Hand-over note: loaders for bin-washing lines

I visited a builder of washing lines for pallet bins. They want two travelling six-axis industrial robot arms with grippers on every line, one on each side, with the travel counted as an axis. Today the bins go in by hoist, with people standing in the spray. They expect 40 lines a year.

The line is fixed. Heights are from the floor:
- The conveyor's top is at 1640 mm. An empty bin weighs 60 kg and is 1320 mm across the line, 1200 mm along it and 1085 mm tall. Its outward rim is 65 mm wide and 40 mm high, with its underside 855 mm above the bin's foot.
- The spray booth is 2900 mm wide and 3660 mm tall. While one loader fetches, the other waits above the booth with its empty gripper hanging.
- The floor belongs to the line up to 2.5 m either side of the centreline. It falls by up to 20 mm between supports.
- The line has its own turner, so bins are carried hanging, within 20° of plumb.

What they need:
- 200 kg at the wrist, gripper included, anywhere above the centreline.
- At least 4.5 m of travel, at 2 m/s.
- A tool face for their other tools: ten M10 screws and two opposite 10 mm pins, 30° apart on a 125 mm circle, in the end of a 160 mm spigot.
- A bin stays held if air or power fails.
- A loader that overruns at full speed is caught at either end.
- Protection to IP54, in a wet hall.
- Supply: 400 V three-phase, 6 kW mean for the pair, and air at 6 bar.

We are special-machine builders. We cannot carry tooling that pays only in the thousands, and two fitters with a crane must be able to erect the loaders on site.

# The design

**1. The reach comes from the bin and the booth**

The rim's underside lies 1640 + 855 = 2495 mm above the floor. With the chosen gripper, the wrist's centre stands 4.79 m up when the ledges are under the rim. Waiting over the booth takes it higher still.

**2. Each arm hangs from the side of its own overhead rail**

- A floor track loses. With its shoulder 1 m up and 2.5 m from the centreline, an arm needs √(2.5² + 2.66²) = 3.65 m just to bring a bare wrist to the booth's top at the centreline.
- A rail above the centreline loses too. Its portals must span 5 m of the line's floor, and an oiled rack would hang over washed bins.
- So J1 is a rail beside the line. J2 lies 5175 mm up and 2267 mm from the centreline. The plinths begin 2505 mm out.
- With the wrist 1100 mm above J2 and 2150 mm out, √(1100² + 2150²) = 2415 mm away, the open fingers end at 3757 mm, 97 mm over the booth.

**3. Arm lengths**

The pick-up needs √(2267² + 384²) = 2299 mm. The lower arm is 1075 mm and the forearm 1420 mm, offset by 235 mm, which gives 1075 + √(1420² + 235²) = 2514 mm. A 1200 mm forearm would give 2298 mm and just miss.

**4. The beam must resist twist before sag**

- The beam is a closed box, 430 mm square with 12 mm walls, on columns 5 m apart. A 1700 kg loader (estimate) at mid-span sags it by 16.7 kN × 5000³ / (48 × 210 GPa × 5.7 × 10⁸ mm⁴) = 0.36 mm.
- The overhang brings at most about 12 kNm from J2 plus 16.7 kN × 0.82 m, or 26 kNm. Half goes each way: 13 kNm × 2500 / (81 GPa × 8.8 × 10⁸ mm⁴) = 0.46 mrad, or 1.4 mm at the wrist, 3.1 m from the beam's axis. An HEB 400, as heavy per metre, is some 250 times softer in twist.
- Pads for the guideways are milled after welding, which removes the weld's distortion. A 4 mm step locates the guideways, and dowels locate the rack.

**5. Rail drive and its end stops**

- A 7.5:1 gearbox turns a 120 mm pinion: 3000 / 7.5 × π × 0.12 / 60 = 2.5 m/s. The 9 kN peak accelerates 1700 kg at 5.3 m/s².
- An overrun brings ½ × 1700 × 2.5² = 5.3 kJ, plus 9 kN × 0.075 m = 0.7 kJ from the drive. Two 3.6 kJ buffers at each end take 7.2 kJ.

**6. Torque at J2 and J3**

- Over the centreline, the load asks 200 × 9.81 × 2.267 = 4.4 kNm of J2. The arm's own weight brings this to about 11 kNm (estimate). The reducer runs at 12 kNm and the motor holds 75 Nm × 257 × 0.8 = 15.4 kNm.
- J3 needs about 5.5 kNm with the forearm level (estimate). Its reducer runs at 6 kNm and its motor holds 53 × 201 × 0.8 = 8.5 kNm.
- The shoulder and lower arm are ductile iron. The castings beyond J3 are aluminium, because each kilogram at the wrist costs J2 up to 25 Nm.

**7. The wrist's motors stay at the elbow**

- Three 12 kg motors at the wrist would add 36 × 9.81 × 1.4 m = 0.5 kNm to J2, and take power cables across the wettest joints. They sit on a gear case behind the elbow and drive three coaxial shafts.
- Gripper and empty bin ask about 2.6 kNm of the wrist if held level (estimate), so 2.6 × sin 20° = 0.9 kNm in use. The J4 and J5 reducers run at 1.4 kNm. At 30° it would be 1.3 kNm, too close for an estimate, so programs must keep a bin within 20° of plumb.
- The 18 mm J6 shaft turns at 1470 rpm. Unsupported over 1395 mm it whirls at about 1130 rpm, so a bush steadies it half way.

**8. The harness passes the joints outside**

Motors fill both the J2 and J3 axes. A 35 mm cable through the lower arm would have to bend in the plane of swing. It crosses both joints instead in one free arch over the motors' ends, held close to each axis, so that it mostly twists: J3's 203° over 1.61 m is 126° a metre, against 180° allowed. J2 can add 122.5°, 202° a metre in all, so the controller holds the twist from both under 180 × 1.61 = 290°.

**9. The gripper carries by the rim and closes as a pair**

- Two ledges on each finger go under the rim, so weight does not depend on friction. Acetal pads stand 3 mm off the rim's ends.
- Each cylinder gives 7100 N × 108 / 1378 = 556 N at the ledges, before friction.
- Independent fingers would let a bin push one open and the other shut. Two links and a rocker tie them together.
- Pilot check valves trap the air if supply or power fails.

**10. How it is made at 80 arms a year**

- Shoulder, carriage, lower arm, elbow, forearm and wrist: sand castings with milled or turned seats. Die-casting tools for the aluminium ones would not pay.
- Columns, beam and gripper frame: sawn hollow sections and cut plate, welded; critical holes are drilled afterwards.
- Spur gears: hobbed, case-hardened and ground.
- Shafts: turned, or sawn from ground stock.
- Bought: motors with spring brakes, reducers, lapped mitre pairs, guideways, rack, roller blocks, harness, energy chain, cylinders and plinths.

**11. Erection and service**

1. Anchor the plinths to the floor, set the columns on them, level the columns with jack screws, grout, then hang the beam.
2. Fit carriage and J1 drive, then shoulder, lower arm and the pre-built upper arm.
3. Clamp the harness untwisted with the forearm level. Fill grease and oil, prove the stop circuit, then master the axes and set the harness's twist limit.
4. Lay the linkage in the gripper's frame before the fingers and cylinders. Bolt on the gripper and prove the stop circuit again.
5. The harness changes as one piece. Encoder batteries change with the junction box shut.

**12. Check against the brief**

The model below still lacks the rocker's lock and the floor anchors. Both hold up its release.

- Reach to the bin: met, 2514 mm for 2299 mm.
- Waiting over the booth: met, with 97 mm to spare.
- Line's floor: met, but with only 5 mm to spare: plinths start at 2505 mm, so they must be set out from the line's centreline, and no floor anchor may stand out toward it.
- 20 mm floor fall: met. Sole plate, washer and two nuts take 50 + 75 + 2 × 31 = 187 mm of the anchor studs' 245 mm, which allows 58 mm of lift and leaves 38 mm for grout under the highest column. The 110 mm jack screws lift 110 - 50 = 60 mm. Studs 30 mm shorter would leave only 8 mm for grout, thin for so wide a plate.
- 200 kg: to be tested. J2 has little margin over the centreline and none at full stretch, and J3 has little too. First work out the weights of arm, gripper and lock: over 12 kNm at J2 or 6 kNm at J3, a larger reducer is needed.
- Bin within 20° of plumb: met on the torque estimate at steady speed. J1's full 5.3 m/s² adds up to 1.4 kNm, and 0.9 + 1.4 = 2.3 kNm is too near J4's 2.5 kNm peak, so programs must accelerate a bin gently.
- Travel and speed: met, 5.5 m and 2.5 m/s.
- Tool face: met, ten M10 threads and two opposite 10 mm pins, 30° apart on a 125 mm circle in a 160 mm spigot's end.
- Bin held on failure: missed. Trapped air leaks away in time, so a spring-applied lock on the rocker must keep the fingers shut; its weight counts at the wrist. Its holding torque, its release and its place between the lower bars have to be worked out.
- Overrun: missed. The buffers take the energy at both ends on the mass estimate, but 6 kJ over 75 mm also loads end stops and columns with 80 kN or more. The plinths must be anchored to the floor, and everything from stop to anchor worked out for that load, before release.
- IP54: to be tested. Rack and guideways are open, with wipers and an oiling pinion only, and need a cover if the test shows harm from dust or spray. Motors and plugs must be ordered to IP54.
- Supply: 400 V and 6 bar met; 6 kW mean to be worked out over the line's cycle, then tested. Brakes hold a waiting arm without motor current.
- Volume and tooling: met, with no high-volume tools.
- Erection by two fitters with a crane: to be tested. The heaviest lift is a plinth of 6.1 t, for which the crane must be chosen.

Still open:
- The harness's bend radius depends on a cable stiffness still to be measured. If it falls under the 260 mm allowed in motion, the arch must be longer.
- Its arch reaches 1150 mm along the rail from the forearm's mid-plane, and the gripper must keep out of it, by a barred zone in the controller.
- J2's stop block takes the drive's peak, 22.5 kNm / 0.296 m = 76 kN, but must be changed after a full-speed crash. Whether its two M20 screws hold then has to be worked out.
- Two thick places in the lower arm may be porous, so the first casting is sectioned, and their feeding changed if they are.
- An upright arm puts its tool flange 7.9 m up, so each hall's roof needs checking with the buyer.

design.py (build123d, millimetres) builds the pieces and their assembly, and ends with product, the parts list, where each made piece names the folder of its shop programs. Its other words: bodies: what moves as one, the first standing still; joins: how the copies of a body hold; joints: a tree, each at 0 in the pose drawn; stops: copies that meet at the end of a range; loops: pins that close a linkage; couples: gears, screws, belts and cables; cables: drawn only; order: each copy with the way it comes from, and how far; show: about six seconds of the product at work; stands: false if it is held, hung or bolted down; mounted: what a wall, door or bench holds; yearly: how many are made in a year; spec: the ratings, loads, sizes and flows of such a product; drives: what moves each axis; tools: tool points with their payload. Part 1 of 6:

FILE: design.py
"""Two six-axis rail robots, 200 kg, side-slung, with frame grippers, over a bin-washing line."""

import math
from contextlib import contextmanager
from functools import cache
from typing import NamedTuple

from build123d import *


# ---------------------------------------------------------------- planes, hole patterns and size tables

def on_x(x, y=0, z=0, way=1):
    return Plane((x, y, z), x_dir=(0, 1, 0), z_dir=(way, 0, 0))


def on_y(y, x=0, z=0, way=1):
    return Plane((x, y, z), x_dir=(1, 0, 0), z_dir=(0, way, 0))


def on_z(z, x=0, y=0, way=1):
    return Plane((x, y, z), x_dir=(1, 0, 0), z_dir=(0, 0, way))


def swung(plane, angle):
    """The plane, turned about y from x toward z."""
    return Plane(Rot(0, -angle, 0) * plane.location)


def polar(r, angle, x=0, y=0):
    return x + r * math.cos(math.radians(angle)), y + r * math.sin(math.radians(angle))


def circle(r, count, start=0):
    return [polar(r, start + 360 * k / count) for k in range(count)]


def ten_of_twelve(r):
    """A circle of screws that leaves two places for dowels."""
    return [polar(r, a) for a in range(30, 360, 30) if a != 180]


def grid(xs, ys):
    return [(x, y) for x in xs for y in ys]


def both(size, centre=0):
    return centre - size, centre + size


def row(pitch, count, centre=0):
    return [centre + pitch * (k - (count - 1) / 2) for k in range(count)]


def flipped(spots):
    """The same spots, seen from the other side."""
    return [(a, -b) for a, b in spots]


PITCH = {3: 0.5, 4: 0.7, 5: 0.8, 6: 1, 8: 1.25, 10: 1.5, 12: 1.75, 16: 2, 20: 2.5, 24: 3, 36: 4}  # ISO 261, coarse
CLEAR = {3: 3.4, 4: 4.5, 5: 5.5, 6: 6.6, 8: 9, 10: 11, 12: 13.5, 16: 17.5, 20: 22, 24: 26}  # ISO 273, medium
TAP_DRILL = {3: 2.5, 4: 3.3, 5: 4.2, 6: 5, 8: 6.8, 10: 8.5, 12: 10.2, 16: 14, 20: 17.5, 24: 21}
HEAD = {3: 5.5, 4: 7, 5: 8.5, 6: 10, 8: 13, 10: 16, 12: 18, 16: 24, 20: 30}  # ISO 4762
SOCKET = {3: 2.5, 4: 3, 5: 4, 6: 5, 8: 6, 10: 8, 12: 10, 16: 14, 20: 17}
COUNTERBORE = {4: 8, 5: 10, 6: 11, 8: 14, 10: 17, 12: 20, 16: 26, 20: 33}


class Holes(NamedTuple):
    """Equal holes in one face, whose z points out of the metal."""
    face: Plane
    spots: list
    d: float
    depth: float
    kind: str = "drill"  # drill, tap or ream
    through: bool = False
    sunk: tuple = (0, 0)  # a counterbore's diameter and depth; no depth: a countersink
    fine: float = 0  # the pitch of a fine thread

    @property
    def places(self):
        return [self.face.location * Pos(*spot) for spot in self.spots]

    @property
    def pitch(self):
        return (self.fine or PITCH[self.d]) if self.kind == "tap" else 0

    @property
    def core(self):
        """The drill's diameter."""
        return TAP_DRILL[self.d] if self.kind == "tap" and not self.fine else round(self.d - self.fine - 0.2 * (self.kind == "ream"), 2)

    @property
    def drilled(self):
        """How deep the drill's full diameter goes."""
        return self.depth + (0 if self.through else {"drill": 0, "ream": 0.5, "tap": 3 * self.pitch}[self.kind])


class Bolts(NamedTuple):
    """A set of screws: thread, length, what they clamp, and where they stand."""
    m: int
    length: int
    grip: float
    spots: list
    kind: str = "Screw"

    def clear(self, face, sunk=0, depth=None):
        return Holes(face, self.spots, CLEAR[self.m], depth or self.grip + sunk, "drill", True, (COUNTERBORE[self.m], sunk) if sunk else (0, 0))

    def tapped(self, face, through=0):
        return Holes(face, self.spots, self.m, through or math.ceil(self.length - self.grip + 2 * PITCH[self.m]), "tap", bool(through))


class Dowels(NamedTuple):
    """ISO 2338 pins that locate one piece on another: size, how deep they are pressed into the first, and where they stand."""
    d: int
    length: int
    sunk: int
    spots: list
    diamonds: int = 0  # the last so many are diamond pins, which only clock the piece: a spigot or the round dowel centres it

    def pressed(self, face, through=0):
        return Holes(face, self.spots, self.d, through or self.sunk, "ream", bool(through))

    def entered(self, face, through=0):
        """In the other piece, whose face is seen from the other side."""
        return Holes(face, flipped(self.spots), self.d, through or self.length - self.sunk + 1, "ream", bool(through))


class Motor(NamedTuple):
    """A brushless servo motor with brake and absolute encoder."""
    name: str
    square: int
    length: int
    pilot: int
    shaft: int
    reach: int
    key: tuple
    encoder: int
    bolts: Bolts
    kg: float


class Reducer(NamedTuple):
    """A two-stage cycloidal reducer. z runs from its output face toward its input."""
    name: str
    ratio: int
    length: int
    carrier: int  # radius
    bore: int  # radius of the input gear
    case: list  # outside, as steps of (radius, from, to)
    case_bolts: Bolts
    carrier_bolts: Bolts
    kg: float
    dowels: Dowels = None  # they clock the next link to the carrier


class Gear(NamedTuple):
    module: float
    teeth: int
    start: float  # the teeth, along the hub
    end: float
    length: float
    bore: float
    hub: float
    key: tuple
    holes: tuple = ()  # lightening holes: diameter and circle's radius

    @property
    def r(self):
        return self.module * self.teeth / 2


class Mitre(NamedTuple):
    """A mitre gear. z runs from the cone's apex to its back."""
    module: float
    teeth: int
    face: float
    front: float
    back: float
    bore: float
    hub: float
    key: tuple
    set_screw: tuple  # thread, length, place along z


class Clip(NamedTuple):
    """A rubber-lined P-clip. The cable runs along y over the origin; the screw stands at +x."""
    d: int
    m: int
    band: tuple  # thickness and width
    liner: tuple
    reach: float  # to the screw
    run: float  # of the liner, along the lower leg
    arc: int  # and round the loop

    @property
    def height(self):
        return self.d / 2 + self.liner[0] + self.band[0]

    @property
    def bolt(self):
        return Bolts(self.m, 10, 2 * self.band[0] + 0.2, [(self.reach, 0)])


class Circlip(NamedTuple):
    """DIN 471 on a shaft, DIN 472 in a bore."""
    d: int
    thick: float
    groove: tuple  # diameter and width
    back: float  # the ring's width opposite its gap
    lug: float
    hole: float
    gap: float


# ---------------------------------------------------------------- sizes
# A robot's own frame has its origin on J2, in the forearm's mid-plane: x toward the line, y along the rail.

PLAY, WIDE_PLAY = 0.04, 0.16  # comes off a spigot or shaft that slides into its seat; off a bought one from 140 across, and a turned one from 90
PRESS, CUP_OVERSIZE = 0.03, 0.08  # interference of a bearing's ring, and of a drawn cup or a bush
LEAD_IN = 0.5
STOCK, SIDE_STOCK = 4, 2.5  # left on a casting's faces for machining; less on those along the pull, where the draft adds to it
DRAFT = math.tan(math.radians(1.5))
BACKLASH, MITRE_BACKLASH, RACK_BACKLASH = 0.06, 0.15, 0.02  # comes off each tooth's thickness
KEY_6, KEY_8, KEY_10, KEY_12 = (6, 6, 3.5), (8, 7, 4), (10, 8, 5), (12, 8, 5)  # DIN 6885: width, height, depth in the shaft
KEY_LENGTH = 18
DIAMOND_LAND, DIAMOND_RELIEF = 1 / 8, 30  # a diamond pin's two lands, in diameters; the angle of its flats
TUBE_PLUG = (2, 14)  # lip and depth
LOCK_NUT = (6, 10, 7)  # ISO 7040: thread, across flats, height
NIPPLE, OUTLET_PLUG, PORT_THREAD = (5.5, 11, 10.5), (8, 14, 3), (10, 1)  # DIN 71412 A and DIN 908: thread's length, head's width and height; M10 x 1
EARTH_TERMINAL, EARTH_LEAD = (10, 18, 5.5), 5  # palm, reach, barrel
EARTH_BOLT = Bolts(6, 12, 1.7, [(0, 0)])
SLEEVE_CLIP = Clip(14, 5, (0.8, 12), (1.5, 14.4), 14, 6.4, 292)

J2_FROM_CENTRE, J2_HEIGHT = 2267, 5175
LOWER_ARM, ELBOW_OFFSET, FOREARM, FLANGE = 1075, 235, 1420, 215
ARM_ANGLE, FOREARM_DROP = 104.5, 8.5
TRAVEL, ROBOT_Y = 5500, -600  # the carriage's place on its rail
J2_SWING, J3_SWING, J5_SWING, ROLL_SWING = 122.5, 203, 125, 360  # each way

# Columns: each has its own frame on its axis, on top of the plinth
COLUMN_X, COLUMN_YS = -1338, both(2500)  # two columns a rail
PLINTH_X, PLINTH_DEPTH, PLINTH_HEIGHT = (-716, 1100), 1500, 930
SOLE_X, SOLE_DEPTH, SOLE, SOLE_CORNER = (-690, 1070), 1360, 50, 55
ANCHORS, ANCHOR_M, ANCHOR_HEIGHT = grid((-635, 1015), both(610)), 36, 245
ANCHOR_WASHER, ANCHOR_NUT = [(18.1, 0), (47, 0), (47, 28), (33, 32), (33, 75), (18.1, 75)], (55, 31)
JACK_BOLTS = Bolts(24, 110, 60, grid((ANCHORS[0][0], ANCHORS[-1][0]), both(500)), "Jack screw")  # they level a column before its sole is grouted
COLUMN = (440, 440, 16, 36)  # width, height, wall, corner
FLARE_X, FLARE_Y, FLARE_TOP, FLARE_WALL = (-495, 900), 540, 1700, 10
RIB_TOES, RIB_WALL = (-612, 1012), 20
SPLICE_Z, SPLICE, SPLICE_WALL = 3370, 610, 20
SPLICE_BOLTS = Bolts(20, 40, SPLICE_WALL, [p for p in grid((-262, 0, 262), (-262, 0, 262)) if any(p)], "Splice screw")
COLUMN_TOP, CAP = 4474, 10
UPPER_COLUMN = COLUMN_TOP - SPLICE_Z - SPLICE_WALL
HEAD_PLATE, HEAD_RIB, HEAD_RIB_Z = (640, 430, 40), (400, 100, 12), both(137)
BEAM_BOLTS = Bolts(24, 110, 75, grid(both(275), both(100) + both(185)), "Beam bolt")
BEAM_WASHER, BEAM_BOLT_HOLE = (48, 35), 30  # the holes leave 3 each way to line the beam up

# Beam and rail
BEAM, BEAM_LENGTH, BEAM_PAD = (430, 430, 12, 24), TRAVEL + 2000, 45
BEAM_BACK = COLUMN_X + COLUMN[0] / 2 + HEAD_PLATE[2] + BEAM_PAD
BEAM_FRONT = BEAM_BACK + BEAM[0]
GUIDE_PAD, GUIDE_PAD_Z, GUIDE_PAD_LENGTH = (20, 74), 177, 1000
GUIDE_PAD_YS, PAD_STEP = row(GUIDE_PAD_LENGTH, 7), 4  # a guideway's edge lies against the step, and the rack on top of it
WAY_X, WAY_THICK, WAY_Z, WAY_LENGTH = BEAM_FRONT + GUIDE_PAD[0], 30, (168, 258), 6980
WAY_BOLTS = Bolts(16, 30, 13, [(y, 0) for y in row(200, 35)])
WAY_BOLT_Z = 196
RACK_X, RACK_WIDTH, RACK_START, RACK_TEETH, RACK_BOLT_Z = WAY_X + PAD_STEP, 40, -2550, 480, 154
J1_PINION = Gear(4, 30, 24, 66, 66, 40, 62, KEY_12)
DRIVE_Y, DRIVE_Z = 540, 72
RACK_BOLTS = Bolts(8, 45, 31, [(y, 0) for middle in GUIDE_PAD_YS[1:] for y in row(125, 8, middle)])
RACK_DOWELS = Dowels(8, 50, 16, [(y, 0) for middle in GUIDE_PAD_YS[1:] for y in both(375, middle)])  # two in each metre
FELT_PINION = Gear(4, 18, 0, 36, 36, 12.1, 0, ())  # it oils the rack
FELT_X, FELT_Y, FELT_Z = RACK_X + 38, DRIVE_Y - 10 * math.pi * J1_PINION.module, DRIVE_Z + J1_PINION.r - FELT_PINION.r
END_STOP = [(BEAM_FRONT, 190), (-505, 190), (-462, 70), (-458, 0), (-462, -70), (-505, -190), (BEAM_FRONT, -190), (BEAM_FRONT, -140), (-548, -140), (-548, 140), (BEAM_FRONT, 140)]
END_STOP_WALL, STOP_CHEEK, STOP_CHEEK_WALL, STOP_CHEEK_Z = 40, [(0, 0), (150, 0), (150, 12), (20, 98), (0, 98)], 20, 180
# Past its travel the carriage trips the limit sensor, then meets two buffers. They take 7.2 kJ; 1700 kg at 2.5 m/s, with the drive still pushing, bring 6 kJ
LIMIT_AT, BUFFER_AT = 10, 20
BUFFER, BUFFER_STROKE, BUFFER_STUD, BUFFER_SPOTS = (56, 250), 75, (16, 20), grid((-506,), both(85))  # diameter and length; thread and length
LIMIT_CAM, LIMIT_CAM_X = (75, 120, 20), -717.5
TRAY_X, TRAY_Z, TRAY = -1270, 265, (280, 30, 3, 2400)  # width, lip, wall, length
TRAY_BRACKET = [(BEAM_BACK, -190), (-1067, -190), (-1161, 150), (-1400, 245), (-1400, TRAY_Z), (-1135, TRAY_Z), (BEAM_BACK, 190)]
TRAY_BRACKET_YS, TRAY_BRACKET_WALL = sorted((-3400, -2000, 400, 2000, 3000, *both(TRAY[3] / 2))), 10  # where two lengths of the tray meet, both lie on one bracket
CHAIN, CHAIN_BEND, CHAIN_PITCH, CHAIN_LINK = (265, 75), 320, 90, 14  # width and height, outer radius, pitch, side link
CHAIN_START, CHAIN_LOOP_Y = -3450, 1870  # 90 links, 8100 long; 7980 keep the bend and the drop to the tow arm ahead of it at the far buffer
CHAIN_BOLTS, TRAY_EARTH_Y = Bolts(6, 20, 10, grid(both(70), (0,))), CHAIN_START - 60

# Carriage
FOOT_X, CARRIAGE_BACK, CARRIAGE_WEB = -430, -477, 18
CARRIAGE = (1320, 720)
CARRIAGE_POCKETS = [(-20, 0, 300, 270), (-310, 0, 200, 270), (265, 0, 190, 270), (-555, 0, 150, 400), (540, -140, 170, 130), (0, 248, 860, 66), (0, -248, 860, 66)]  # y, z, width, height
STRIKER, ARM_RELIEF = (55, 44, 230), (-295, 190)  # both long edges are cut back for the lower arm: y and width
FIXTURE_HOLE = 8  # through holes by which a casting is screwed down for milling
BLOCK, BLOCK_YS, BLOCK_Z, BLOCK_CAP, ROLLER = (200, 200, 154), both(560), 220, 32, 72
BLOCK_BOLTS = Bolts(16, 50, 25, grid(both(65), both(27)))
BLOCK_BOLT_Z = 287
BLOCK_SLOT, WIPER, WIPER_GROOVE = (76, 37), 12, 4  # width, and height over the guideway's edge; a wiper's thickness; how deep it lies in the block, and how far from its end
WIPER_YS = both((BLOCK[1] - WIPER) / 2 - WIPER_GROOVE)
SENSOR, SENSOR_Z = (40, 18, 12), 230  # on the inner end of a lower block
SENSOR_Y = BLOCK_YS[1] - (BLOCK[1] + SENSOR[2]) / 2
SENSOR_BOLTS = Bolts(4, 10, 5, grid(both(10), (0,)))
GEARBOX, GEARBOX_RATIO, GEARBOX_PILOT, GEARBOX_FLANGE = (175, 172, 150), 7.5, 140, (220, 20)  # depth, width, height over the axis
GEARBOX_MOTOR_X, GEARBOX_MOTOR_Z, PINION_X = -322, -110, RACK_X + J1_PINION.end
GEARBOX_BOLTS = Bolts(12, 45, GEARBOX_FLANGE[1], grid(both(98), both(90)))
TOW_TUBE, TOW_Z, TOW_END, TOW_FOOT = (60, 60, 3, 6), 467, -1444, (150, 120, 8)
TOW_BOLTS = Bolts(8, 25, TOW_FOOT[2], grid(both(55), both(40)))
TOW_FOOT_Z, TOW_PAD = 305, (180, 44, 12)  # the pad takes the chain's threads
PLUG_BRACKET, PLUG_BRACKET_Y, PLUG_BRACKET_WALL = (CARRIAGE_BACK, -270, 300, 240, 442), 230, 8  # inner faces in x, both legs' ends, top
PLUG_BRACKET_WIDTH, PLUG_X, PLUG_YS, AIR_X = 210, -335, both(50), -415
PLUG_BRACKET_BOLTS = Bolts(8, 20, PLUG_BRACKET_WALL, grid(row(75, 3), (0,)))
PLUG_BRACKET_BOLT_Z, PLUG_BRACKET_BEND = 318, 10  # the bends' inside radius
PLUG = [(0, 12), (36, 12), (36, 0), (25, 0), (25, -PLUG_BRACKET_WALL), (40, -PLUG_BRACKET_WALL), (40, -125), (43, -128), (43, -148), (0, -148)]
AIR_UNION = [(4, 22), (12, 22), (12, 0), (8, 0), (8, -PLUG_BRACKET_WALL), (13, -PLUG_BRACKET_WALL), (10, -40), (15, -45), (15, -68), (4, -68)]
BOX, BOX_Z, BOX_WALL, BOX_LID = (208, 220, 240), 325, 3, 4
BOX_BOLTS = Bolts(6, 20, BOX_WALL, grid(both(80), (-70, 80)))
FEED, HARNESS, J1_CABLE, J2_CABLE, J3_CABLE, WRIST_CABLE, ENCODER_CABLE = 35, 35, 16, 22, 18, 11, 8  # diameters
SLEEVE, HOSE, AIR_LINE, SWITCH_LEAD, SENSOR_LEAD = 14, 10, 6, 4, 5
TERMINALS, HARNESS_PORT, GLAND_NOSE = (both(75), both(18), (100, 180)), 140, 12
ARM_PLUG, ARM_PLUG_THREAD, ARM_PLUG_Z = (64, 45), (50, 1.5, 12), 23  # the air joins the harness in this hood, outside the box
FLOOR_PORTS = [(-34, 165, J2_CABLE), (20, 165, ENCODER_CABLE), (-26, 115, J1_CABLE), (8, 115, ENCODER_CABLE), (52, 160, SENSOR_LEAD), (32, 115, EARTH_LEAD)]  # J2, J1, limit sensor, earth: across, off the back
CARRIAGE_EARTH_AT = (445, 205)
BOARD_INLET, BOARD_OUTLETS = (-42, -14), grid(row(15, 6), (14,))
LID_BOLTS = Bolts(5, 16, BOX_LID, grid(both(101), both(111)))
BOARD, BOARD_Z, BOARD_POST = (120, 60, 1.6), 58, 12
BOARD_BOLTS = Bolts(3, 8, BOARD[2], grid(both(55), both(25)))
BATTERY, BATTERY_FOOT, BATTERY_Z, BATTERY_LEAD = (72, 72, 98), (90, 134, 36), -28, (-36, 30)  # on the lid: its four D cells are changed with the box shut
BATTERY_BOLTS = Bolts(4, 10, 3, grid(both(51), (0,)))

# Motors and reducers
MOTOR_NAME = "AC servo motor {} kW, {} kW for the seconds of a move, {} Nm at stall, 3000 rpm at most, 400 V, with shaft seal, 24 V spring brake of {} Nm and absolute encoder"
J1_MOTOR = Motor(MOTOR_NAME.format(4.5, 13, 30, 40), 200, 235, 180, 35, 79, KEY_10, 95, Bolts(12, 45, 22, circle(117.5, 4, 45), "Coated screw"), 29)
J2_MOTOR = J1_MOTOR._replace(name=MOTOR_NAME.format(7, 20, 75, 100), length=400, kg=60)
J3_MOTOR = J1_MOTOR._replace(name=MOTOR_NAME.format(5, 14, 53, 70), length=315, kg=44)
WRIST_MOTOR = Motor(MOTOR_NAME.format(2.5, 5, 12, 18), 130, 215, 110, 22, 84, KEY_6, 76, Bolts(8, 30, 14, circle(72.5, 4, 45), "Coated screw"), 12)
MOTOR_PILOT_LENGTH, MOTOR_SEAT, MOTOR_SEAM = 5, 6, 3
ENCODER_LENGTH, SOCKET_LENGTH, POSTS = 50, 12, (0, 120, 240)
REDUCER_NAME = "cycloidal reducer {}:1, {} Nm running at 15 rpm, {} Nm holding or speeding up, with main bearings and lip seal"
J2_REDUCER = Reducer(REDUCER_NAME.format(257, 12000, 30000), 257, 200, 160, 30, [(213, 8, 40), (245, 40, 80), (195, 80, 170), (185, 170, 198)],
                     Bolts(16, 70, 40, circle(229, 16, 11.25)), Bolts(20, 65, 35, circle(84, 12, 15)), 180, Dowels(16, 50, 25, [(125, 0)], 1))
J3_REDUCER = Reducer(REDUCER_NAME.format(201, 6000, 15000), 201, 140, 112, 28, [(146, 8, 30), (170, 30, 55), (136, 55, 138)],
                     Bolts(12, 50, 25, circle(157, 16, 11.25)), Bolts(16, 60, 35, circle(58, 14)), 60, Dowels(16, 50, 25, [(-92, 0)], 1))
J4_REDUCER = Reducer("hollow " + REDUCER_NAME.format(70, 1400, 3500) + ", its bore sealed", 70, 80, 68, 38, [(106, 7, 70), (79, 70, 78)],
                     Bolts(8, 100, 84, circle(87, 12, 15)), Bolts(10, 100, 77, [polar(56, a + b) for a in POSTS for b in (-20, 0, 20)]), 16)
J5_REDUCER = Reducer(REDUCER_NAME.format(81, 1400, 3500), 81, 80, 66, 18, [(90, 8, 62), (109, 62, 76)],
                     Bolts(8, 30, 14, circle(100, 12, 15), "Coated screw"), Bolts(10, 90, 69, [polar(50, a + b) for a in POSTS for b in (-22, 0, 22)]), 14)
J6_REDUCER = Reducer(REDUCER_NAME.format(57, 800, 2000), 57, 70, 58, 15, [(78, 6, 17), (100, 17, 35), (80, 35, 68)],
                     Bolts(8, 35, 18, circle(90, 12, 15)), Bolts(10, 30, 17, ten_of_twelve(41), "Coated screw"), 10, Dowels(10, 32, 17, circle(41, 2), 2))
O_RING_CORD, J2_O_RING, J3_O_RING = 3, 404, 282  # bores
HUB_O_RING, TOOL_O_RING, BULKHEAD_O_RING = 84, 50, 84  # the first two lie round a carrier's open bore, inside its screws
RING_GROOVE = (4.1, 2.3)  # width and depth: these rings are squeezed by 23%, and fill it to 75%
SEAT_RING_CORD, SEAT_RECESS = 2, (2.7, 1.5)  # an O-ring round a pilot, and its recess: squeezed by 25%, filled to 78%

# Shoulder base
HUB_Y, SHOULDER_MOTOR_Y, SHOULDER_PARTING = -190, 70, -20
SHOULDER_Y = HUB_Y + J2_REDUCER.case[1][2]
SHOULDER_RING = [(0, SHOULDER_Y - STOCK), (243, SHOULDER_Y - STOCK), (246, SHOULDER_PARTING), (244, 22), (236, 32), (196, 44), (188, 52), (186, SHOULDER_MOTOR_Y + STOCK), (0, SHOULDER_MOTOR_Y + STOCK)]
SHOULDER_SEAT = 22  # depth; it only centres the reducer, and behind it the flange is cored out, so that the ring's wall can feed it
SHOULDER_ROOM = [(0, SHOULDER_Y - STOCK), (191, SHOULDER_Y - STOCK), (191, -94), (214, -71), (214, -4), (200, 6), (160, 18), (130, 40), (86, 44), (86, SHOULDER_MOTOR_Y + STOCK), (0, SHOULDER_MOTOR_Y + STOCK)]
FOOT, FOOT_THICK, FOOT_SEAT = (845, 553), (55, 38), 40  # thickness in the middle and at the ends
FOOT_BOLTS = Bolts(20, 70, 38, grid(both(255) + both(375), both(185)), "Foot screw")
FOOT_DOWELS = Dowels(16, 50, 25, [(-315, 185), (315, -185)], 1)
PEDESTAL = [(-395, -176, 215, 149), (-330, -152, 120, 147), (-260, -125, 55, 146), (-150, -104, 25, 146)]  # x, from y, to y, half height
PEDESTAL_WALL = 20
EAR_AT, EAR_R, EAR_Y, EAR_HOLE = 267, 38, 20, 24
# The block reaches past the lower arm's ridge, and meets it 4 degrees beyond either end of J2, before the arm comes near the carriage
STOP_BLOCK, STOP_CORNER, STOP_X, STOP_Y = (84, 160, 125), (24, 26), -296, -165
STOP_BOLTS, STOP_DOWEL = Bolts(20, 150, STOP_BLOCK[2], grid((-10,), both(52))), Dowels(16, 50, 25, [(15, 0)])
# A mastering fixture is pinned in both eyes, screwed to two seats, and takes the tool flange by its dowels: that pose zeroes J2 to J6. The limit cam zeroes J1
MASTER_SPOTS, MASTER_SEAT, MASTER_THREAD = grid(both(157), (0,)), (32, 2), (12, 20)
SHOULDER_BOSS_R, SHOULDER_BOSSES, SHOULDER_PADS, SHOULDER_BOSS = 212, both(41), (-20, -69), (34, 206, 52)  # the bosses' radius and angles; the pads' angles; width, the pads' radius, top
MOTOR_GUTTER, GUTTER_LENGTHS = (-124, 24, 3), (190, 140)  # a cast hollow under the J2 and the J3 motor: place, width, depth
SHOULDER_PORTS = grid((0,), both(-160))  # grease in below, out on top
# The harness crosses J2 and J3 in one free arch over the motors' ends. Its two holds lie along the axes and close to them, so that the joints twist it more than they bend it
ARCH_CROWN, HARNESS_BEND = (480, 1025, 80), 4 * HARNESS  # where the arch hangs, in the lower arm's frame; the radius where the harness lies still
RELIEF_COLLAR, RELIEF_TAPER = (54, 80), (39, 250)  # a bend relief, moulded on the jacket at each hold: diameter at the end, and length
CLAMP, CLAMP_SQUEEZE = (86, 30, 33), 0.6  # one half, DIN 3015-1, group 6; what a pair takes off the collar's diameter
CLAMP_PLATE, CLAMP_PLATE_AT = (270, 42, 6, 9), (108, 65)  # an angle beside the J2 motor: height, foot, wall, inside radius; its heel's place
CLAMP_BOLTS, CLAMP_PLATE_BOLTS = Bolts(6, 60, 54, grid(both(33), (0,))), Bolts(8, 20, CLAMP_PLATE[2], grid((28,), both(28)))

# Lower arm: x runs from J2 to J3. An outline: the hubs' radii, where the flanks leave them, and half widths at ARM_STATIONS
ARM_STATIONS, ARM_WALL = (256, 451, 646, 850), 15
ARM_INNER_Y, ARM_PARTING, ARM_OUTER_Y = -215, -280, -372
ARM_WIDEST = (195, 156, 81, 122, 160, 140, 125, 112)
ARM_OUTER_CROWN = (134, 104, 82, 104, 103, 97, 93, 88)
ARM_INNER_CROWN = (182, 148, 52, 132, 88, 60, 56, 62)
ARM_BULGE = ((0, 0), (0.33, 0.07), (0.62, 0.26), (0.85, 0.58), (1, 1))  # share of the depth, share of the way to the crown
ARM_SCOOP_Y = -342
ARM_SCOOPS = ((0, 120, 85), (LOWER_ARM, 92, -55))  # centre, radius, ramp
ARM_BOSSES, ARM_ACCESS, ARM_VENT = (174, 141), (101, 73), 32  # radii
HUB_CAP = (72, 9)  # it shuts a hub's cored hole, and the grease presses it on its shoulder
ARM_PILOT, ARM_SEAT_Y = 4, HUB_Y - J2_REDUCER.carrier_bolts.grip
J2_COVER_BOLTS, J3_COVER_BOLTS = Bolts(5, 12, 3, circle(109, 6), "Button screw"), Bolts(5, 12, 3, circle(81, 6), "Button screw")
COVER_WALL, COVER_EDGE = 3, 8
ARM_STUDS, ARM_PADS = grid((312, 712), both(59)), ((240, 60, 100), (895, 34, 84))
ARM_PAD_HOLLOW, ARM_PAD_SPOTS, ARM_BAR_HOLLOW = (30, 52, 4), grid(both(18), both(38)), (50, 30, 3)  # length, width, depth; M6 threads in the corners of the first pad
ARM_LUG, ARM_WINDOW = (560, 76, 150), (553, 76, 56)  # place, length, and reach or width
WINDOW_BOLTS = Bolts(5, 12, 3, grid(both(47), (0,)), "Button screw")
ARM_BAR, ARM_BAR_SPOTS = (869, 70, 204), grid((0,), row(52, 4))  # a pad across the inner side, with M8 threads for the user's own lines: place, length, width

# Elbow housing: origin on J3, x along the forearm
ELBOW_Y, ELBOW_MOTOR_Y = HUB_Y + J3_REDUCER.case[1][2], 78
ELBOW_BACK, ELBOW_FRONT, ELBOW_WALL = -178, 178, 24
ELBOW_HUB = [(0, ELBOW_Y - STOCK), (188, ELBOW_Y - STOCK), (193, 0), (191, 40), (183, 52), (162, 60), (156, 68), (155, ELBOW_MOTOR_Y + STOCK), (0, ELBOW_MOTOR_Y + STOCK)]
ELBOW_HUB_ROOM = [(0, ELBOW_Y - STOCK), (132, ELBOW_Y - STOCK), (132, -100), (172, -84), (174, 26), (165, 36), (140, 46), (86, 48), (86, ELBOW_MOTOR_Y + STOCK), (0, ELBOW_MOTOR_Y + STOCK)]
ELBOW_ENDS = ELBOW_BACK - SIDE_STOCK, ELBOW_FRONT + SIDE_STOCK
ELBOW_BODY = [(0, ELBOW_ENDS[0]), (155, ELBOW_ENDS[0]), (155, -164), (108, -84), (103, -66), (100, 128), (104, 138), (122, 146), (122, ELBOW_ENDS[1]), (0, ELBOW_ENDS[1])]
ELBOW_BODY_ROOM = [(0, ELBOW_ENDS[0]), (36, ELBOW_ENDS[0]), (36, ELBOW_BACK + ELBOW_WALL), (124, ELBOW_BACK + ELBOW_WALL), (124, -144), (88, -80), (84, 140), (66, 156), (66, ELBOW_ENDS[1]), (0, ELBOW_ENDS[1])]
ELBOW_FLAT = [(ELBOW_BACK - 20, ELBOW_MOTOR_Y - 2), (120, ELBOW_MOTOR_Y - 2), (132, 104), (132, 200), (ELBOW_BACK - 20, 200)]  # the barrel is cut back on the motors' side, and ramps up to its flange
ELBOW_FLAT_WALL = (12, 15)  # the core follows the flat and its ramp, so far ahead and so far inside
ELBOW_STUB, ELBOW_PILOT = (58, 54, 240), 140  # height over J3, diameter, reach
ELBOW_SIDE_PAD, ELBOW_TOP_PAD = (27, 186, 84, 106), (-14, 130, 22, 116)  # on the barrel: place, length, width, reach from J4
ELBOW_BOSSES, ELBOW_BOSS = [polar(170, a) for a in (-52, -112)], (28, 68)  # under the motor: diameter and top
ELBOW_OUTLET_AT = (0, 145)  # the plug seals on the milled land beyond the gutter

# Gear case and forearm
# The spur gears here and in the wrist reach 17 m/s, so they run in oil (ISO VG 150). A gear grinder finishes their flanks after hardening, a step that is not listed
CASE_WALL, CASE_RIM_X, CASE_RIM, CASE_END = 18, -226, 22, -283
GASKET, GASKET_SHEET = 0.8, 1  # squeezed by 20%
CASE_LOBES = [(0, 0, 158), (195, -130, 85), (280, -42, 102), (147, 67, 101)]  # y, z, radius
J4_PINION = Gear(3, 36, 0, 16, 65, WRIST_MOTOR.shaft, 34, KEY_6)  # turned round, it is the J6 pinion too
J5_PINION = J4_PINION._replace(start=19, end=35)
IDLER = Gear(3, 36, 0, 16, 16, 42 - PRESS, 0, ())  # seat of a 6004
J4_WHEEL = Gear(3, 84, 14, 30, 30, 60 - PRESS, 80, KEY_8, (50, 82))  # keyed, and pressed on up to the bearing: no driver would reach a set screw
J5_WHEEL = Gear(3, 72, 0, 16, 28, 40, 62, KEY_8, (42, 68))
J6_WHEEL = Gear(3, 72, 0, 16, 28, 18, 42, KEY_6, (48, 62))
PINION_FACE_X, J4_WHEEL_X, J5_WHEEL_X, J6_WHEEL_X = -198, -184, -217, -247
IDLER_AT = polar(J4_WHEEL.r + IDLER.r, 0)
J4_MOTOR_AT = polar(IDLER.r + J4_PINION.r, -23, *IDLER_AT)
J5_MOTOR_AT, J6_MOTOR_AT = polar(J5_WHEEL.r + J5_PINION.r, -24.5), polar(J6_WHEEL.r + J4_PINION.r, 24.5)
CASE_BOLTS = Bolts(10, 30, 7, [polar(100, a) for a in range(60, 301, 48)], "Coated screw")
CASE_PORTS = flipped([CASE_LOBES[1][:2], (-70, 85)])  # the oil drains below, and is filled on top
CASE_COVER_SPOTS = [(0, 90), (0, 135), (0, 180), (0, 225), (0, 262), (1, 262), (1, 315), (2, 315), (2, 10), (2, 52), (3, 52), (3, 90)]  # lobe, angle
CASE_COVER_BOLTS = Bolts(6, 25, 10, flipped([polar(CASE_LOBES[k][2] - 9, a, *CASE_LOBES[k][:2]) for k, a in CASE_COVER_SPOTS]))
SPLITTER, SPLITTER_AT, CABLE_LANE_Z = (96, 56, 60), (190, -172), -121
SPLITTER_NECK, SPLITTER_INLET = (65, 66), (45, -61, 33)  # length and width; where the harness enters it
RELIEF_SUNK, J3_TAIL_AT = 40, (-32, -SPLITTER[1] / 2, 48)  # how deep the collar is potted in the neck; where the J3 tail leaves, clear of the arch
SPLITTER_BOLTS = Bolts(6, 18, 9, grid(both(57), (0,)))  # their holes stay blind, short of the gear case's oil
IDLER_SEAT, IDLER_WASHER = (16, 5), (26, 5)
IDLER_POST = [(5.25, -4), (7.97, -4), (7.97, 0), (13, 0), (13, 6), (10, 6), (10, 17), (5.25, 17)]  # z from the gear case's floor
IDLER_BOLT = Bolts(10, 40, IDLER_SEAT[1] + IDLER_POST[-1][1] + 1 + IDLER_WASHER[1], [(0, 0)], "Coated screw")
END_WASHER = (32, 4)
END_BOLT = Bolts(8, 20, END_WASHER[1] + 1, [(0, 0)], "Coated screw")
J4_TUBE, J5_TUBE, J6_SHAFT = (60, 46, -214, 750), (40, 23, -245, 1166), (18, 0, -275, 1190)  # journals, bore, from, to
J4_BODY, J5_BODY = (66, -146, 710), (41, -185, 1108)  # each tube is thicker between its journals, so that a bearing goes on at its own end only
J5_RACE = (-217, -188)  # hardened for the needles
STEADY_BUSH, STEADY_SCREW = (18.15, 22.8, 20), (6, 8)  # soaked in oil; half way along the J6 shaft, which would whirl at 1130 rpm without it
FOREARM_END, FOREARM_FLANGES = 644, ((122, 20), (118, 14))
FOREARM_CAST = [(0, 169), (74, 169), (74, 175), (126, 175), (126, 201), (94, 203), (90, 210), (90, 231), (93, 234), (93, 270), (90, 273), (90, 284), (99, 293), (99, 333), (91, 342),
                (91, 598), (97, 605), (97, 625), (122, 627), (122, 647), (0, 647)]
FOREARM_ROOM = [(0, 169), (60, 169), (60, 184), (77, 196), (79, 615), (66, 630), (66, 647), (0, 647)]
FOREARM_PADS, FOREARM_PAD = ((466, -1), (400, 1), (547, 1)), (70, 44, 96)  # place and side; length, width, reach
FOREARM_BOLTS = Bolts(10, 40, FOREARM_FLANGES[0][1], circle(107, 12, 15))
WRIST_UNIT_BOLTS = Bolts(8, 30, FOREARM_FLANGES[1][1], circle(108, 12))
J4_OUTPUT_X, J4_HOUSING_LENGTH = 845, 131
J4_INPUT_SEAL, J4_PORT_Z = (75, 100, 10), 104  # the seal shuts the reducer's grease in
J4_HOUSING = [(48, -6), ((ELBOW_PILOT - WIDE_PLAY) / 2, -6), ((ELBOW_PILOT - WIDE_PLAY) / 2, 0), (118, 0), (118, 16), (96, 16), (96, 111), (106, 111), (106, J4_HOUSING_LENGTH), (79, J4_HOUSING_LENGTH), (79, 119),
              (J4_INPUT_SEAL[1] / 2, 119), (J4_INPUT_SEAL[1] / 2, 89), (48, 89)]

# Wrist: origin where J4, J5 and J6 meet. Its gears
WRIST_BACK, WRIST_R, WRIST_CROWN, WRIST_EDGE = -580, 138, 188, 43
WRIST_ROWS = [(WRIST_BACK - SIDE_STOCK, 107, 107, 101), (-528, 114, 112, 100), (-470, 137, 117, 98), (-400, 169, 124, 102), (-330, 186, 132, 94), (-265, 188, 137, 60), (-215, WRIST_CROWN, WRIST_R, WRIST_EDGE)]  # x, half width, half height, corner
WRIST_WALL, WRIST_RIB = 13, (44, 5)
WRIST_RIBS = ((-545, -220), (-50, 92))
NECK_POCKETS = (-553, 114, 24, 8)  # eight round the neck: place, radius of their mouths, diameter, depth
# A bulkhead keeps the oil round the gears and out of the hollow neck. The input sleeve has an O-ring in its bore, and a lip seal on the J5 tube
BULKHEAD_X, BULKHEAD_BORE, BULKHEAD_BOSS, BULKHEAD_CONE = (-303, -293), 89, (58, -316, -286), (7, 12)  # the boss's radius, from and to; its cast lead-in's width and length
BULKHEAD_RING_X = -296
FORK_Y, POCKET_Y, SEAM_Y, SEAM_X, POCKET_R, COVER_ROOM_Y = 103, 122, 160, -350, 111, 179
WRIST_WHEEL = Gear(3, 70, 7, 23, 23, 25, 44, KEY_8, (46, 60))
CROSS_X, NOSE_R, WHEEL_Y = -2 * WRIST_WHEEL.r, 65, 140
WRIST_COVER_BOLTS = Bolts(6, 20, 8, [polar(123, a) for a in both(30) + both(90)] + grid((CROSS_X / 2, CROSS_X), both(123)) + [polar(123, a, CROSS_X) for a in both(140)])
BIG_MITRE = Mitre(3, 28, 13, 44, 70, 18, 56, KEY_6, (6, 10, 60))
TUBE_MITRE = BIG_MITRE._replace(bore=J5_TUBE[0], hub=54, key=KEY_8, set_screw=(6, 6, 56))
SMALL_MITRE = Mitre(2.5, 22, 11, 20, 42, 18, 32, KEY_6, (4, 6, 36.5))
CARTRIDGE_R, CARTRIDGE_NOSE, CARTRIDGE_PILOT, CARTRIDGE_FLANGE = 45, 76, 92, (65, 12)
CARTRIDGE_BOLTS = Bolts(6, 25, CARTRIDGE_FLANGE[1], circle(55, 4, 45), "Coated screw")
CARTRIDGE_SEAL, SLEEVE_SEAL, SEAL_GAP = (32, 45, 7), (45, 62, 8), 3  # each stands so far from the bearing before it
SEAL_TRACK, SEAL_RAMP = (J5_TUBE[0] - 0.02, SLEEVE_SEAL[0], 17), (0.8, 2)  # a ground ring on the J5 tube; the cone that leads a lip on to its track
BEARING_SPACER = (25.1, CARTRIDGE_SEAL[0], 34)  # between a cartridge's inner rings, so that the end screw's force passes the balls by; on J5 a seal runs on it
BEARING_FLOAT = 0.1  # the outer rings slide in their H7 seats, and have this much room to each shoulder
SLEEVE_FLANGE, SLEEVE_ROOM, SLEEVE_CIRCLIP_Z = 8, (38, 190), FOREARM + CROSS_X - TUBE_MITRE.back - J4_OUTPUT_X
# A circlip shuts the 6008 in the sleeve, so that it locates both inner shafts at their mitre gears. Their rear ends float as the aluminium arm grows with heat
SLEEVE_CIRCLIP, SLEEVE_LENGTH = Circlip(68, 2.5, (71, 2.65), 6.1, 7.8, 3, 10), SLEEVE_CIRCLIP_Z + 7.5
BEARINGS = {"6004": (20, 42, 12), "6205": (25, 52, 15), "6008": (40, 68, 15), "6012": (60, 95, 18), "6818": (90, 115, 13)}
NEEDLES = {"HK1816": (18, 24, 16), "HK4020": (40, 47, 20)}
J4_SEAL, J5_SEAL = (65, 85, 8), (90, 115, 9)
J5_THRUST_WASHER, J6_THRUST_WASHER = (40.3, 68, 2), (18.2, 32, 1.9)  # the first keeps the J4 wheel on its tube, and leaves the J5 tube 1 to float
J5_OUTPUT_Y, J6_OUTPUT_X, TILT_Y, TILT_R = 60, 175, 100, 92
TILT_FACE_X = J6_OUTPUT_X - J6_REDUCER.case[1][2]
TILT_HUB = [(0, -TILT_Y - SIDE_STOCK), (73, -TILT_Y - SIDE_STOCK), (74, -90), (TILT_R, -82), (TILT_R, J5_OUTPUT_Y + 2 * STOCK), (0, J5_OUTPUT_Y + 2 * STOCK)]
TILT_BARREL = [(0, 10), (70, 10), (94, 55), (100, 85), (100, TILT_FACE_X + SIDE_STOCK), (0, TILT_FACE_X + SIDE_STOCK)]
TILT_ROOM, TILT_BORE = (50, 28), 37  # the mitre gears' room: radius and floor; the way in from J6
TILT_WALL, TILT_WALL_BORE = (39, 66), 44  # it holds a 6205 close behind the last mitre gear: 1.9 kN at J6's peak, and 0.6 kN left for the reducer's own bearing
TILT_CIRCLIP = Circlip(52, 2, (55, 2.15), 4.7, 6.7, 2.5, 7.6)  # it takes that gear's thrust
TILT_PORT_X = 92  # the last mitre pair and the J6 reducer have an oil bath of their own, between the cartridge's seal and the blind tool flange, with a flush plug above and below

TOOL_FLANGE = [(0, 0), (J6_REDUCER.carrier, 0), (J6_REDUCER.carrier, -4), (94.5, -4), (94.5, 32), (80 - PLAY / 2, 32), (80 - PLAY / 2, 40), (50, 40), (50, 17), (0, 17)]
TOOL_DOWELS = Dowels(10, 32, 20, circle(62.5, 2), 1)
TOOL_BOLTS = Bolts(10, 35, 20, ten_of_twelve(62.5))

# Gripper: origin in the flange's face, z up
ADAPTER_FLANGE, ADAPTER_TUBE, FRAME_TOP = (224, 90, 20), (219, 6), -231
ADAPTER_RECESS = (160 + WIDE_PLAY - PLAY, 5)  # the tool flange's spigot has its standard's size, so the play is here, and the dowels locate
FRAME, FRAME_TUBE, FRAME_Y = (1800, 620), (60, 60, 2, 4), 105
FRAME_LOW = FRAME_TOP - FRAME[1] + FRAME_TUBE[0]
FRAME_GAP = 2 * FRAME_Y - FRAME_TUBE[0]
# The adapter stands on a plate that spans the webs of thicker top bars and ties: a stop of J1 with the bin, 1000 Nm, leaves under 60 MPa at its welds
TOP_TUBE, TOP_PLATE = (60, 60, 4, 6), (240, 2 * FRAME_Y + FRAME_TUBE[0], 10, 150)  # the plate's length, width, wall and hole
FINGER, FINGER_LENGTH, FINGER_TOP, FINGER_SPLAY = (80, 100, 4, 4), 1620, 40, 10
FINGER_NOTCH = (190, 10.5)  # in its inner wall, for the lugs and the rod: length and corner
PIVOT, ROD_PIN, PIN = (-772, -720), 108, 20
PIN_THREAD, PIN_HEAD, PIN_NUT, ROD_EYE = (16, 22), (30, 14, 10), (24, 16, 34), 40  # thread and length; diameter, height, socket; flats, height, flange; width
LUG, LUG_WALL, BRIDGE = (215, 37, 30), 15, (-685, -545, 12)  # reach, half height, eye; from, to, wall
# Two lugs stand inside each finger, their bushes 73 apart: a stop of J1 with the bin tipped, 420 Nm, and the cylinder's push load them with 26 MPa
LUG_Y = 44  # a lug's outer face
PIVOT_BUSH, LINK_BUSH = (PIN, 23, LUG_WALL, 30, 1.5), (16, 18, 11, 24, 1)  # bore, outside, length under the flange, the flange's diameter and thickness
CYLINDER, CYLINDER_TAIL, CYLINDER_STROKE = (120, 136, 48), 180, 24  # its first stage, the three others, stroke
CYLINDER_BOLTS = Bolts(10, 25, BRIDGE[2], grid(both(45), both(56)), "Stainless screw")
# Two links and a rocker tie the piston rods together, so that the fingers centre the bin and open only as a pair: 1030 N from the side, where a brake stop of J5 asks 770 N
LINK, ROCKER_ARM, ROCKER_WALL, ROCKER_PLATE = (315, 30, 10), 30, 8, (70, 10)  # centres, width and wall; the plates' width and wall
CLEVIS, END_PLAY = (36, 20, 28), 0.1  # on a rod's tail: its length and its throat from the pin, and its height; beside each end of a bush
LINK_PIN_HEAD, LINK_PIN_END, LINK_CIRCLIP = (22, 3), 4, Circlip(LINK_BUSH[0], 1, (15.2, 1.1), 2.2, 3.7, 1.7, 3.3)
# Two ledges a finger carry the bin by its rim, far apart, so that it cannot pitch. The pads at the bar's ends stand 3 off the rim's ends and 28 over the ledges:
# they take a stop of J1, 320 N, and a tip of 30 degrees, 300 N, without friction
PAD, PAD_WIDTH, PAD_Y = [(0, 0), (114, 0), (70, 117), (68, 185), (100, 189), (100, 243), (0, 243)], 30, 618
LEDGE, LEDGE_Y, LEDGE_Z = (25, 50, 60), 234, 202.5  # height, width, reach from the bar
JAW_BAR, JAW_BAR_Z, PAD_CHEEK = (40, 60, 3, 3), 210, 8  # the bar lies in a rebate of each pad, whose cheek closes its end
JAW_BAR_LENGTH = 2 * (PAD_Y - PAD_CHEEK) + PAD_WIDTH
PAD_BOLTS, PAD_ACCESS = Bolts(8, 25, JAW_BAR[2], grid(both(12), (0,)), "Stainless screw"), 14  # they clamp the bar's inner wall
LEDGE_BOLTS = PAD_BOLTS._replace(spots=grid((0,), both(12)))
GRIP_PLATE = (20, LEDGE[1], 10)
GRIP_BOLTS = Bolts(5, 16, 4, grid((0,), both(14)), "Stainless screw")
RETRACTOR, RETRACTOR_X, RETRACTOR_MOUTH, STRAP = (480, 130, 46), 380, -190, 25  # it lies between the top bars
RETRACTOR_BOLTS = Bolts(5, 55, RETRACTOR[2], grid(both(225), both(55)), "Stainless screw")
VALVE, VALVE_X, VALVE_SOCKET = (120, 50, 46), 720, (22, 12)
VALVE_BOLTS = Bolts(5, 55, VALVE[2], grid(both(45), (0,)), "Stainless screw")

# The line that the robots serve: other makers' machines, drawn from outside
BOOTH, BOOTH_Y, BOOTH_WALL, BOOTH_LINTEL, BOOTH_FLAP = (2900, 2800, 3660), 200, 40, 55, 700
BOOTH_SEAMS, BOOTH_LEVELS, DRAIN = (-797, 0, 797), (420, 890, 1525, 1640), (965, 420)
SPRAY_X, SPRAY_Z, SPRAY_D, SPRAY_TOP, NOZZLE_ZS = 1376, 985, 36, [(1376, 2560), (1105, 2825), (985, 2705)], (1650, 1868, 2090, 2305)
RISER_X, MAST, NOZZLE_TIP = 490, (150, 2140), (44, 12)
CONVEYOR, CONVEYOR_Y, CONVEYOR_BAR, CONVEYOR_ROLLER = (1876, 2800, 1640), -3500, 112, (90, 200)
TANKS = [(1450, 1810, 465), (1810, 2195, 362), (2195, 2495, 272)]
BIN, BIN_Y = [(0, 545), (855, 595), (855, 660), (895, 660), (1075, 615), (1085, 630)], -2400  # height, half width
TURNER_X, TURNER_Y, TURNER_POST, TURNER_FOOT, TURNER_Z = -1965, -250, (165, 3134), (552, 190), 2950
SILL = (4730, 900, 30)
GRIP_Z, GRIP_STROKE, BIN_LIFT = -384, 20.89, 600  # the wrist's centre over J2 with the ledges under the bin's rim; the pistons' stroke there


# ---------------------------------------------------------------- features, for use inside a BuildPart

CUT = Mode.SUBTRACT
STANDING = (Align.CENTER, Align.CENTER, Align.MIN)


def turned(profile, plane=Plane.XY, mode=Mode.ADD):
    """Revolves corners (radius, height) about the plane's z."""
    with BuildSketch(Plane(plane.origin, x_dir=plane.x_dir, z_dir=-plane.y_dir)) as section:
        Polygon(*anticlockwise(profile), align=None)
    revolve(section.sketch, Axis(plane.origin, plane.z_dir), mode=mode)


def anticlockwise(corners):
    area = sum(a[0] * b[1] - a[1] * b[0] for a, b in zip(corners, corners[1:] + corners[:1]))
    return corners if area > 0 else corners[::-1]


def eased(profile, size=LEAD_IN):
    """A turned profile with a lead-in chamfer on each square outside corner."""
    corners, out = [Vector(*p) for p in anticlockwise(profile)], []
    for before, corner, after in zip(corners[-1:] + corners, corners, corners[1:] + corners[:1]):
        come, go = (corner - before).normalized(), (after - corner).normalized()
        out += [corner - come * size, corner + go * size] if corner.X > 0 and come.cross(go).Z > 0.99 else [corner]
    return [(round(p.X, 3), round(p.Y, 3)) for p in out]


def spigot(d):
    """The radius of a spigot that slides into a bore of d."""
    return (d - (PLAY if d < 140 else WIDE_PLAY)) / 2


def ring(inner, outer, start, end):
    return [(inner, start), (outer, start), (outer, end), (inner, end)]


def rod(d, start, end, plane=Plane.XY, spots=((0, 0),), mode=Mode.ADD):
    with Locations(*[plane.location * Pos(*spot, min(start, end)) for spot in spots]):
        Cylinder(d / 2, abs(end - start), align=STANDING, mode=mode)


def block(xs, ys, zs, mode=Mode.ADD):
    with Locations((min(xs), min(ys), min(zs))):
        Box(*[abs(b - a) for a, b in (xs, ys, zs)], align=Align.MIN, mode=mode)


def slab(corners, thickness, plane=Plane.XY, mode=Mode.ADD):
    with BuildSketch(plane) as outline:
        Polygon(*anticlockwise(corners), align=None)
    extrude(outline.sketch, thickness, dir=plane.z_dir, mode=mode)


def panel(plane, width, height, radius, at=(0, 0)):
    with BuildSketch(plane) as outline, Locations(at):
        RectangleRounded(width, height, radius)
    return outline.sketch


def pad(plane, width, height, radius, rise, at=(0, 0), taper=0.1, mode=Mode.ADD):
    """A cast boss or pocket that narrows away from its plane."""
    less = taper * rise
    loft([panel(plane, width, height, radius, at), panel(plane.offset(rise), width - 2 * less, height - 2 * less, radius - less, at)], ruled=True, mode=mode)


def seat(plane, d, depth):
    """A bore with its lead-in, down from the plane."""
    turned([(0, 0), (d / 2 + LEAD_IN, 0), (d / 2, -LEAD_IN), (d / 2, -depth), (0, -depth)], plane, CUT)


def sealed_seat(plane, d, depth):
    """The same, with a recess for an O-ring at its mouth."""
    rod(d + 2 * SEAT_RECESS[0], -SEAT_RECESS[1], 0, plane, mode=CUT)
    seat(plane.offset(-SEAT_RECESS[1]), d, depth - SEAT_RECESS[1])


def groove_radii(bore):
    inner = bore / 2 - 0.3
    return inner, inner + RING_GROOVE[0]


def face_groove(face, bore):
    """For an O-ring of this bore."""
    turned(ring(*groove_radii(bore), -RING_GROOVE[1], 0), face, CUT)


def grease_ports(face, spots, depth):
    """Passages through a wall, tapped at their mouths; the threads come last."""
    mouths = Holes(face, spots, PORT_THREAD[0], min(depth, 11), "tap", depth <= 11, fine=PORT_THREAD[1])
    return [Holes(face, spots, mouths.core, depth, through=True)] * (not mouths.through) + [mouths]


def drill(*patterns):
    cuts = []
    for holes in patterns:
        r = holes.core / 2
        head, sunk = holes.sunk[0] / 2, holes.sunk[1]
        mouth = [(head, 0), (head, -sunk), (holes.d / 2, -sunk)] if sunk else [(head, 0), (holes.d / 2, holes.d / 2 - head)] if head else [(holes.d / 2, 0)]
        point = [(r, -holes.depth)] * (r < holes.d / 2) + [(r, -holes.drilled)] * (holes.drilled > holes.depth) + [(0, -holes.drilled - 0.6 * r)]
        with BuildPart(mode=Mode.PRIVATE) as tool:
            turned([(0, 0), *mouth, (holes.d / 2, -holes.depth), *([(0, -holes.depth)] if holes.through else point)])
        cuts += [place * tool.part for place in holes.places]
    if cuts:
        add(cuts, mode=CUT)


def fixture_holes(face, spots, depth, mouth):
    """Through, and opened at the mouth so that a screw's head lies under the face."""
    return Holes(face, spots, FIXTURE_HOLE, depth, through=True), Holes(face, spots, mouth, 5)


def hexagon(across, start, end, mode=Mode.ADD):
    with BuildSketch(Plane.XY.offset(start)) as outline:
        RegularPolygon(across / 2, 6, major_radius=False)
    extrude(outline.sketch, end - start, mode=mode)


def keyway(key, bore, start, end):
    """In a hub, on its +x side."""
    block((0, bore / 2 + key[1] - key[2] + 0.3), both(key[0] / 2), (start, end), CUT)


def key_on(key, d, middle, length=KEY_LENGTH, mode=Mode.ADD):
    """A key on a shaft's +x side, or its seat."""
    with BuildSketch(on_x(d / 2 - key[2], 0, middle)) as outline:
        SlotOverall(length, key[0] - PLAY * (mode == Mode.ADD), rotation=90)
    extrude(outline.sketch, key[1], mode=mode)


def box_tube(section, length):
    width, height, wall, corner = section
    with BuildPart() as tube:
        with BuildSketch():
            RectangleRounded(width, height, corner)
            if corner > wall:
                RectangleRounded(width - 2 * wall, height - 2 * wall, corner - wall, mode=CUT)
            else:
                Rectangle(width - 2 * wall, height - 2 * wall, mode=CUT)
        extrude(amount=length)
    return tube.part


def plate(corners, thickness, *holes):
    with BuildPart() as part:
        slab(corners, thickness)
        drill(*holes)
    return part.part


def oblong(width, height):
    return [(-width / 2, -height / 2), (width / 2, -height / 2), (width / 2, height / 2), (-width / 2, height / 2)]


def of_revolution(profile, *holes):
    with BuildPart() as part:
        turned(profile)
        drill(*holes)
    return part.part


def bush_profile(bore, outside, length):
    return eased(ring(bore / 2, outside / 2, 0, length), 0.3)


def make_bush(sizes):
    return of_revolution(bush_profile(*sizes))


def track_profile(bore, outside, length, stock=0):
    """A ring on which a lip seal runs, with a cone at each end. stock: left for the grinder."""
    a, b, (rise, run) = bore / 2, outside / 2, SEAL_RAMP
    cone = run * (1 + stock / rise)
    return [(a, 0.3), (a + 0.3, 0), (b - rise, 0), (b + stock, cone), (b + stock, length - cone), (b - rise, length), (a + 0.3, length), (a, length - 0.3)]


def make_seal_track(sizes):
    return of_revolution(track_profile(*sizes))


def involute(module, teeth, radii, backlash=BACKLASH):
    """Half a tooth's angle at each radius; 20 degree pressure angle."""
    r = module * teeth / 2
    roll = lambda q: (a := math.acos(min(1, r * math.cos(math.radians(20)) / q))) and math.tan(a) - a
    return [math.degrees((math.pi * module / 2 - backlash) / (2 * r) + roll(r) - roll(q)) for q in radii]


def tooth_outline(gear):
    """A spur gear's teeth, one of them on +x."""
    tip, root, step = gear.r + gear.module, gear.r - 1.25 * gear.module, 360 / gear.teeth
    radii = [max(root, gear.r * math.cos(math.radians(20))), gear.r, tip]
    flank = list(zip(radii, involute(gear.module, gear.teeth, radii)))
    foot, edges = flank[0][1], []
    heel = foot + math.degrees((radii[0] - root) / 4 / root)  # inside the base circle the flank runs out into the root
    for a in (k * step for k in range(gear.teeth)):
        edges += [Edge.make_three_point_arc(*[polar(q, a + side * half) for q, half in flank]) for side in (-1, 1)]
        edges.append(Edge.make_three_point_arc(polar(tip, a - flank[2][1]), polar(tip, a), polar(tip, a + flank[2][1])))
        edges.append(Edge.make_line(polar(root, a + heel), polar(root, a + step - heel)))
        if radii[0] > root:
            edges += [Edge.make_line(polar(root, a + side * heel), polar(radii[0], a + side * foot)) for side in (-1, 1)]
    return Wire(edges)


# ---------------------------------------------------------------- standard parts

def make_screw(m, length):
    """ISO 4762"""
    with BuildPart() as screw:
        turned([(0, -length), (m / 2 - 0.6, -length), (m / 2, 0.6 - length), (m / 2, 0), (HEAD[m] / 2, 0), (HEAD[m] / 2, 0.9 * m), (HEAD[m] / 2 - 0.1 * m, m), (0, m)])
        hexagon(SOCKET[m], 0.45 * m, m, CUT)
    return screw.part


def make_button_screw(m, length):
    """ISO 7380"""
    with BuildPart() as screw:
        turned([(0, -length), (m / 2, -length), (m / 2, 0), (0.95 * m, 0), (0.95 * m, 0.1 * m), (0.75 * m, 0.38 * m), (0.4 * m, 0.55 * m), (0, 0.55 * m)])
        hexagon(0.6 * m, 0.2 * m, m, CUT)
    return screw.part


def make_countersunk_screw(m, length):
    """ISO 10642"""
    with BuildPart() as screw:
        turned([(0, -length), (m / 2, -length), (m / 2, -0.62 * m), (1.12 * m, 0), (0, 0)])
        hexagon(0.6 * m, -0.35 * m, 0, CUT)
    return screw.part


def make_set_screw(m, length):
    """ISO 4026"""
    with BuildPart() as screw:
        turned([(0, -length), (m / 2 - 0.6, -length), (m / 2, 0.6 - length), (m / 2, 0), (0, 0)])
        hexagon(m / 2, -m / 2, 0, CUT)
    return screw.part


def make_lock_nut():
    thread, across, height = LOCK_NUT
    with BuildPart() as nut:
        hexagon(across, 0, 0.75 * height)
        turned([(0, 0), (0.47 * across, 0), (0.47 * across, 0.9 * height), (0.4 * across, height), (0, height)])
        rod(thread, 0, height, mode=CUT)
    return nut.part


def make_beam_bolt():
    """A hexagon bolt with its captive sleeve washer; the origin is the washer's top."""
    with BuildPart() as bolt:
        rod(BEAM_BOLTS.m, -BEAM_BOLTS.length, 0)
        rod(BEAM_WASHER[0], -BEAM_WASHER[1], 0)
        hexagon(1.5 * BEAM_BOLTS.m, 0, 15)
    return bolt.part


def make_jack_screw():
    """ISO 4017"""
    m, length = JACK_BOLTS[:2]
    with BuildPart() as screw:
        turned([(0, -length), (m / 2 - 0.6, -length), (m / 2, 0.6 - length), (m / 2, 0), (0, 0)])
        hexagon(1.5 * m, 0, 15)
    return screw.part


def make_foot_screw():
    """ISO 4762 with a captive spherical washer, DIN 6319 C; the origin is the washer's top."""
    with BuildPart() as screw:
        add(make_screw(FOOT_BOLTS.m, FOOT_BOLTS.length))
        turned([(0, 0), (18, 0), (18, -3.2), (10, -8), (0, -8)])
    return screw.part


def make_anchor_washer():
    return of_revolution(ANCHOR_WASHER)


def make_anchor_nut():
    with BuildPart() as nut:
        hexagon(ANCHOR_NUT[0], 0, ANCHOR_NUT[1])
        turned([(0, 0), (27, 0), (33, 3.5), (33, ANCHOR_NUT[1] - 3.5), (27, ANCHOR_NUT[1]), (0, ANCHOR_NUT[1])], mode=Mode.INTERSECT)
        rod(ANCHOR_M, 0, ANCHOR_NUT[1], mode=CUT)
    return nut.part


def make_tube_plug(section):
    """A ribbed insert that closes a box tube; z = 0 is the tube's end. The ribs are left out"""
    width, height, wall, corner = section
    with BuildPart() as plug:
        extrude(panel(Plane.XY, width, height, corner), TUBE_PLUG[0])
        with BuildSketch():
            RectangleRounded(width - 2 * wall + PRESS, height - 2 * wall + PRESS, max(corner - wall, 1))
            Rectangle(width - 2 * wall - 6, height - 2 * wall - 6, mode=CUT)
        extrude(amount=-TUBE_PLUG[1])
        chamfer(plug.faces().sort_by(Axis.Z)[0].outer_wire().edges(), LEAD_IN)
    return plug.part


def make_dowel(dowels):
    return of_revolution(eased(ring(0, dowels.d / 2, 0, dowels.length), 0.1 * dowels.d))


def make_diamond_pin(dowels):
    """A dowel whose free end has play, and bears on two lands across y only."""
    r, land, free = dowels.d / 2, DIAMOND_LAND * dowels.d / 2, dowels.length - dowels.sunk
    relief = [(land, r), (land + r * math.tan(math.radians(DIAMOND_RELIEF)), 0), (land, -r), (dowels.d, -r), (dowels.d, r)]
    with BuildPart() as pin:
        add(make_dowel(dowels))
        turned(ring(spigot(dowels.d), dowels.d, dowels.sunk, dowels.length), mode=CUT)
        for side in (-1, 1):
            slab([(side * x, y) for x, y in relief], free, on_z(dowels.sunk), CUT)
    return pin.part


def make_key(key):
    with BuildPart() as part:
        with BuildSketch(Plane.YZ):
            SlotOverall(KEY_LENGTH, key[0], rotation=90)
        extrude(amount=key[1])
    return part.part


def make_end_washer():
    return of_revolution(ring(CLEAR[END_BOLT.m] / 2, END_WASHER[0] / 2, 0, END_WASHER[1]))


def make_pinion_washer():
    return of_revolution(ring(CLEAR[END_BOLT.m] / 2, J1_PINION.bore / 2 + 6, 0, END_WASHER[1]))
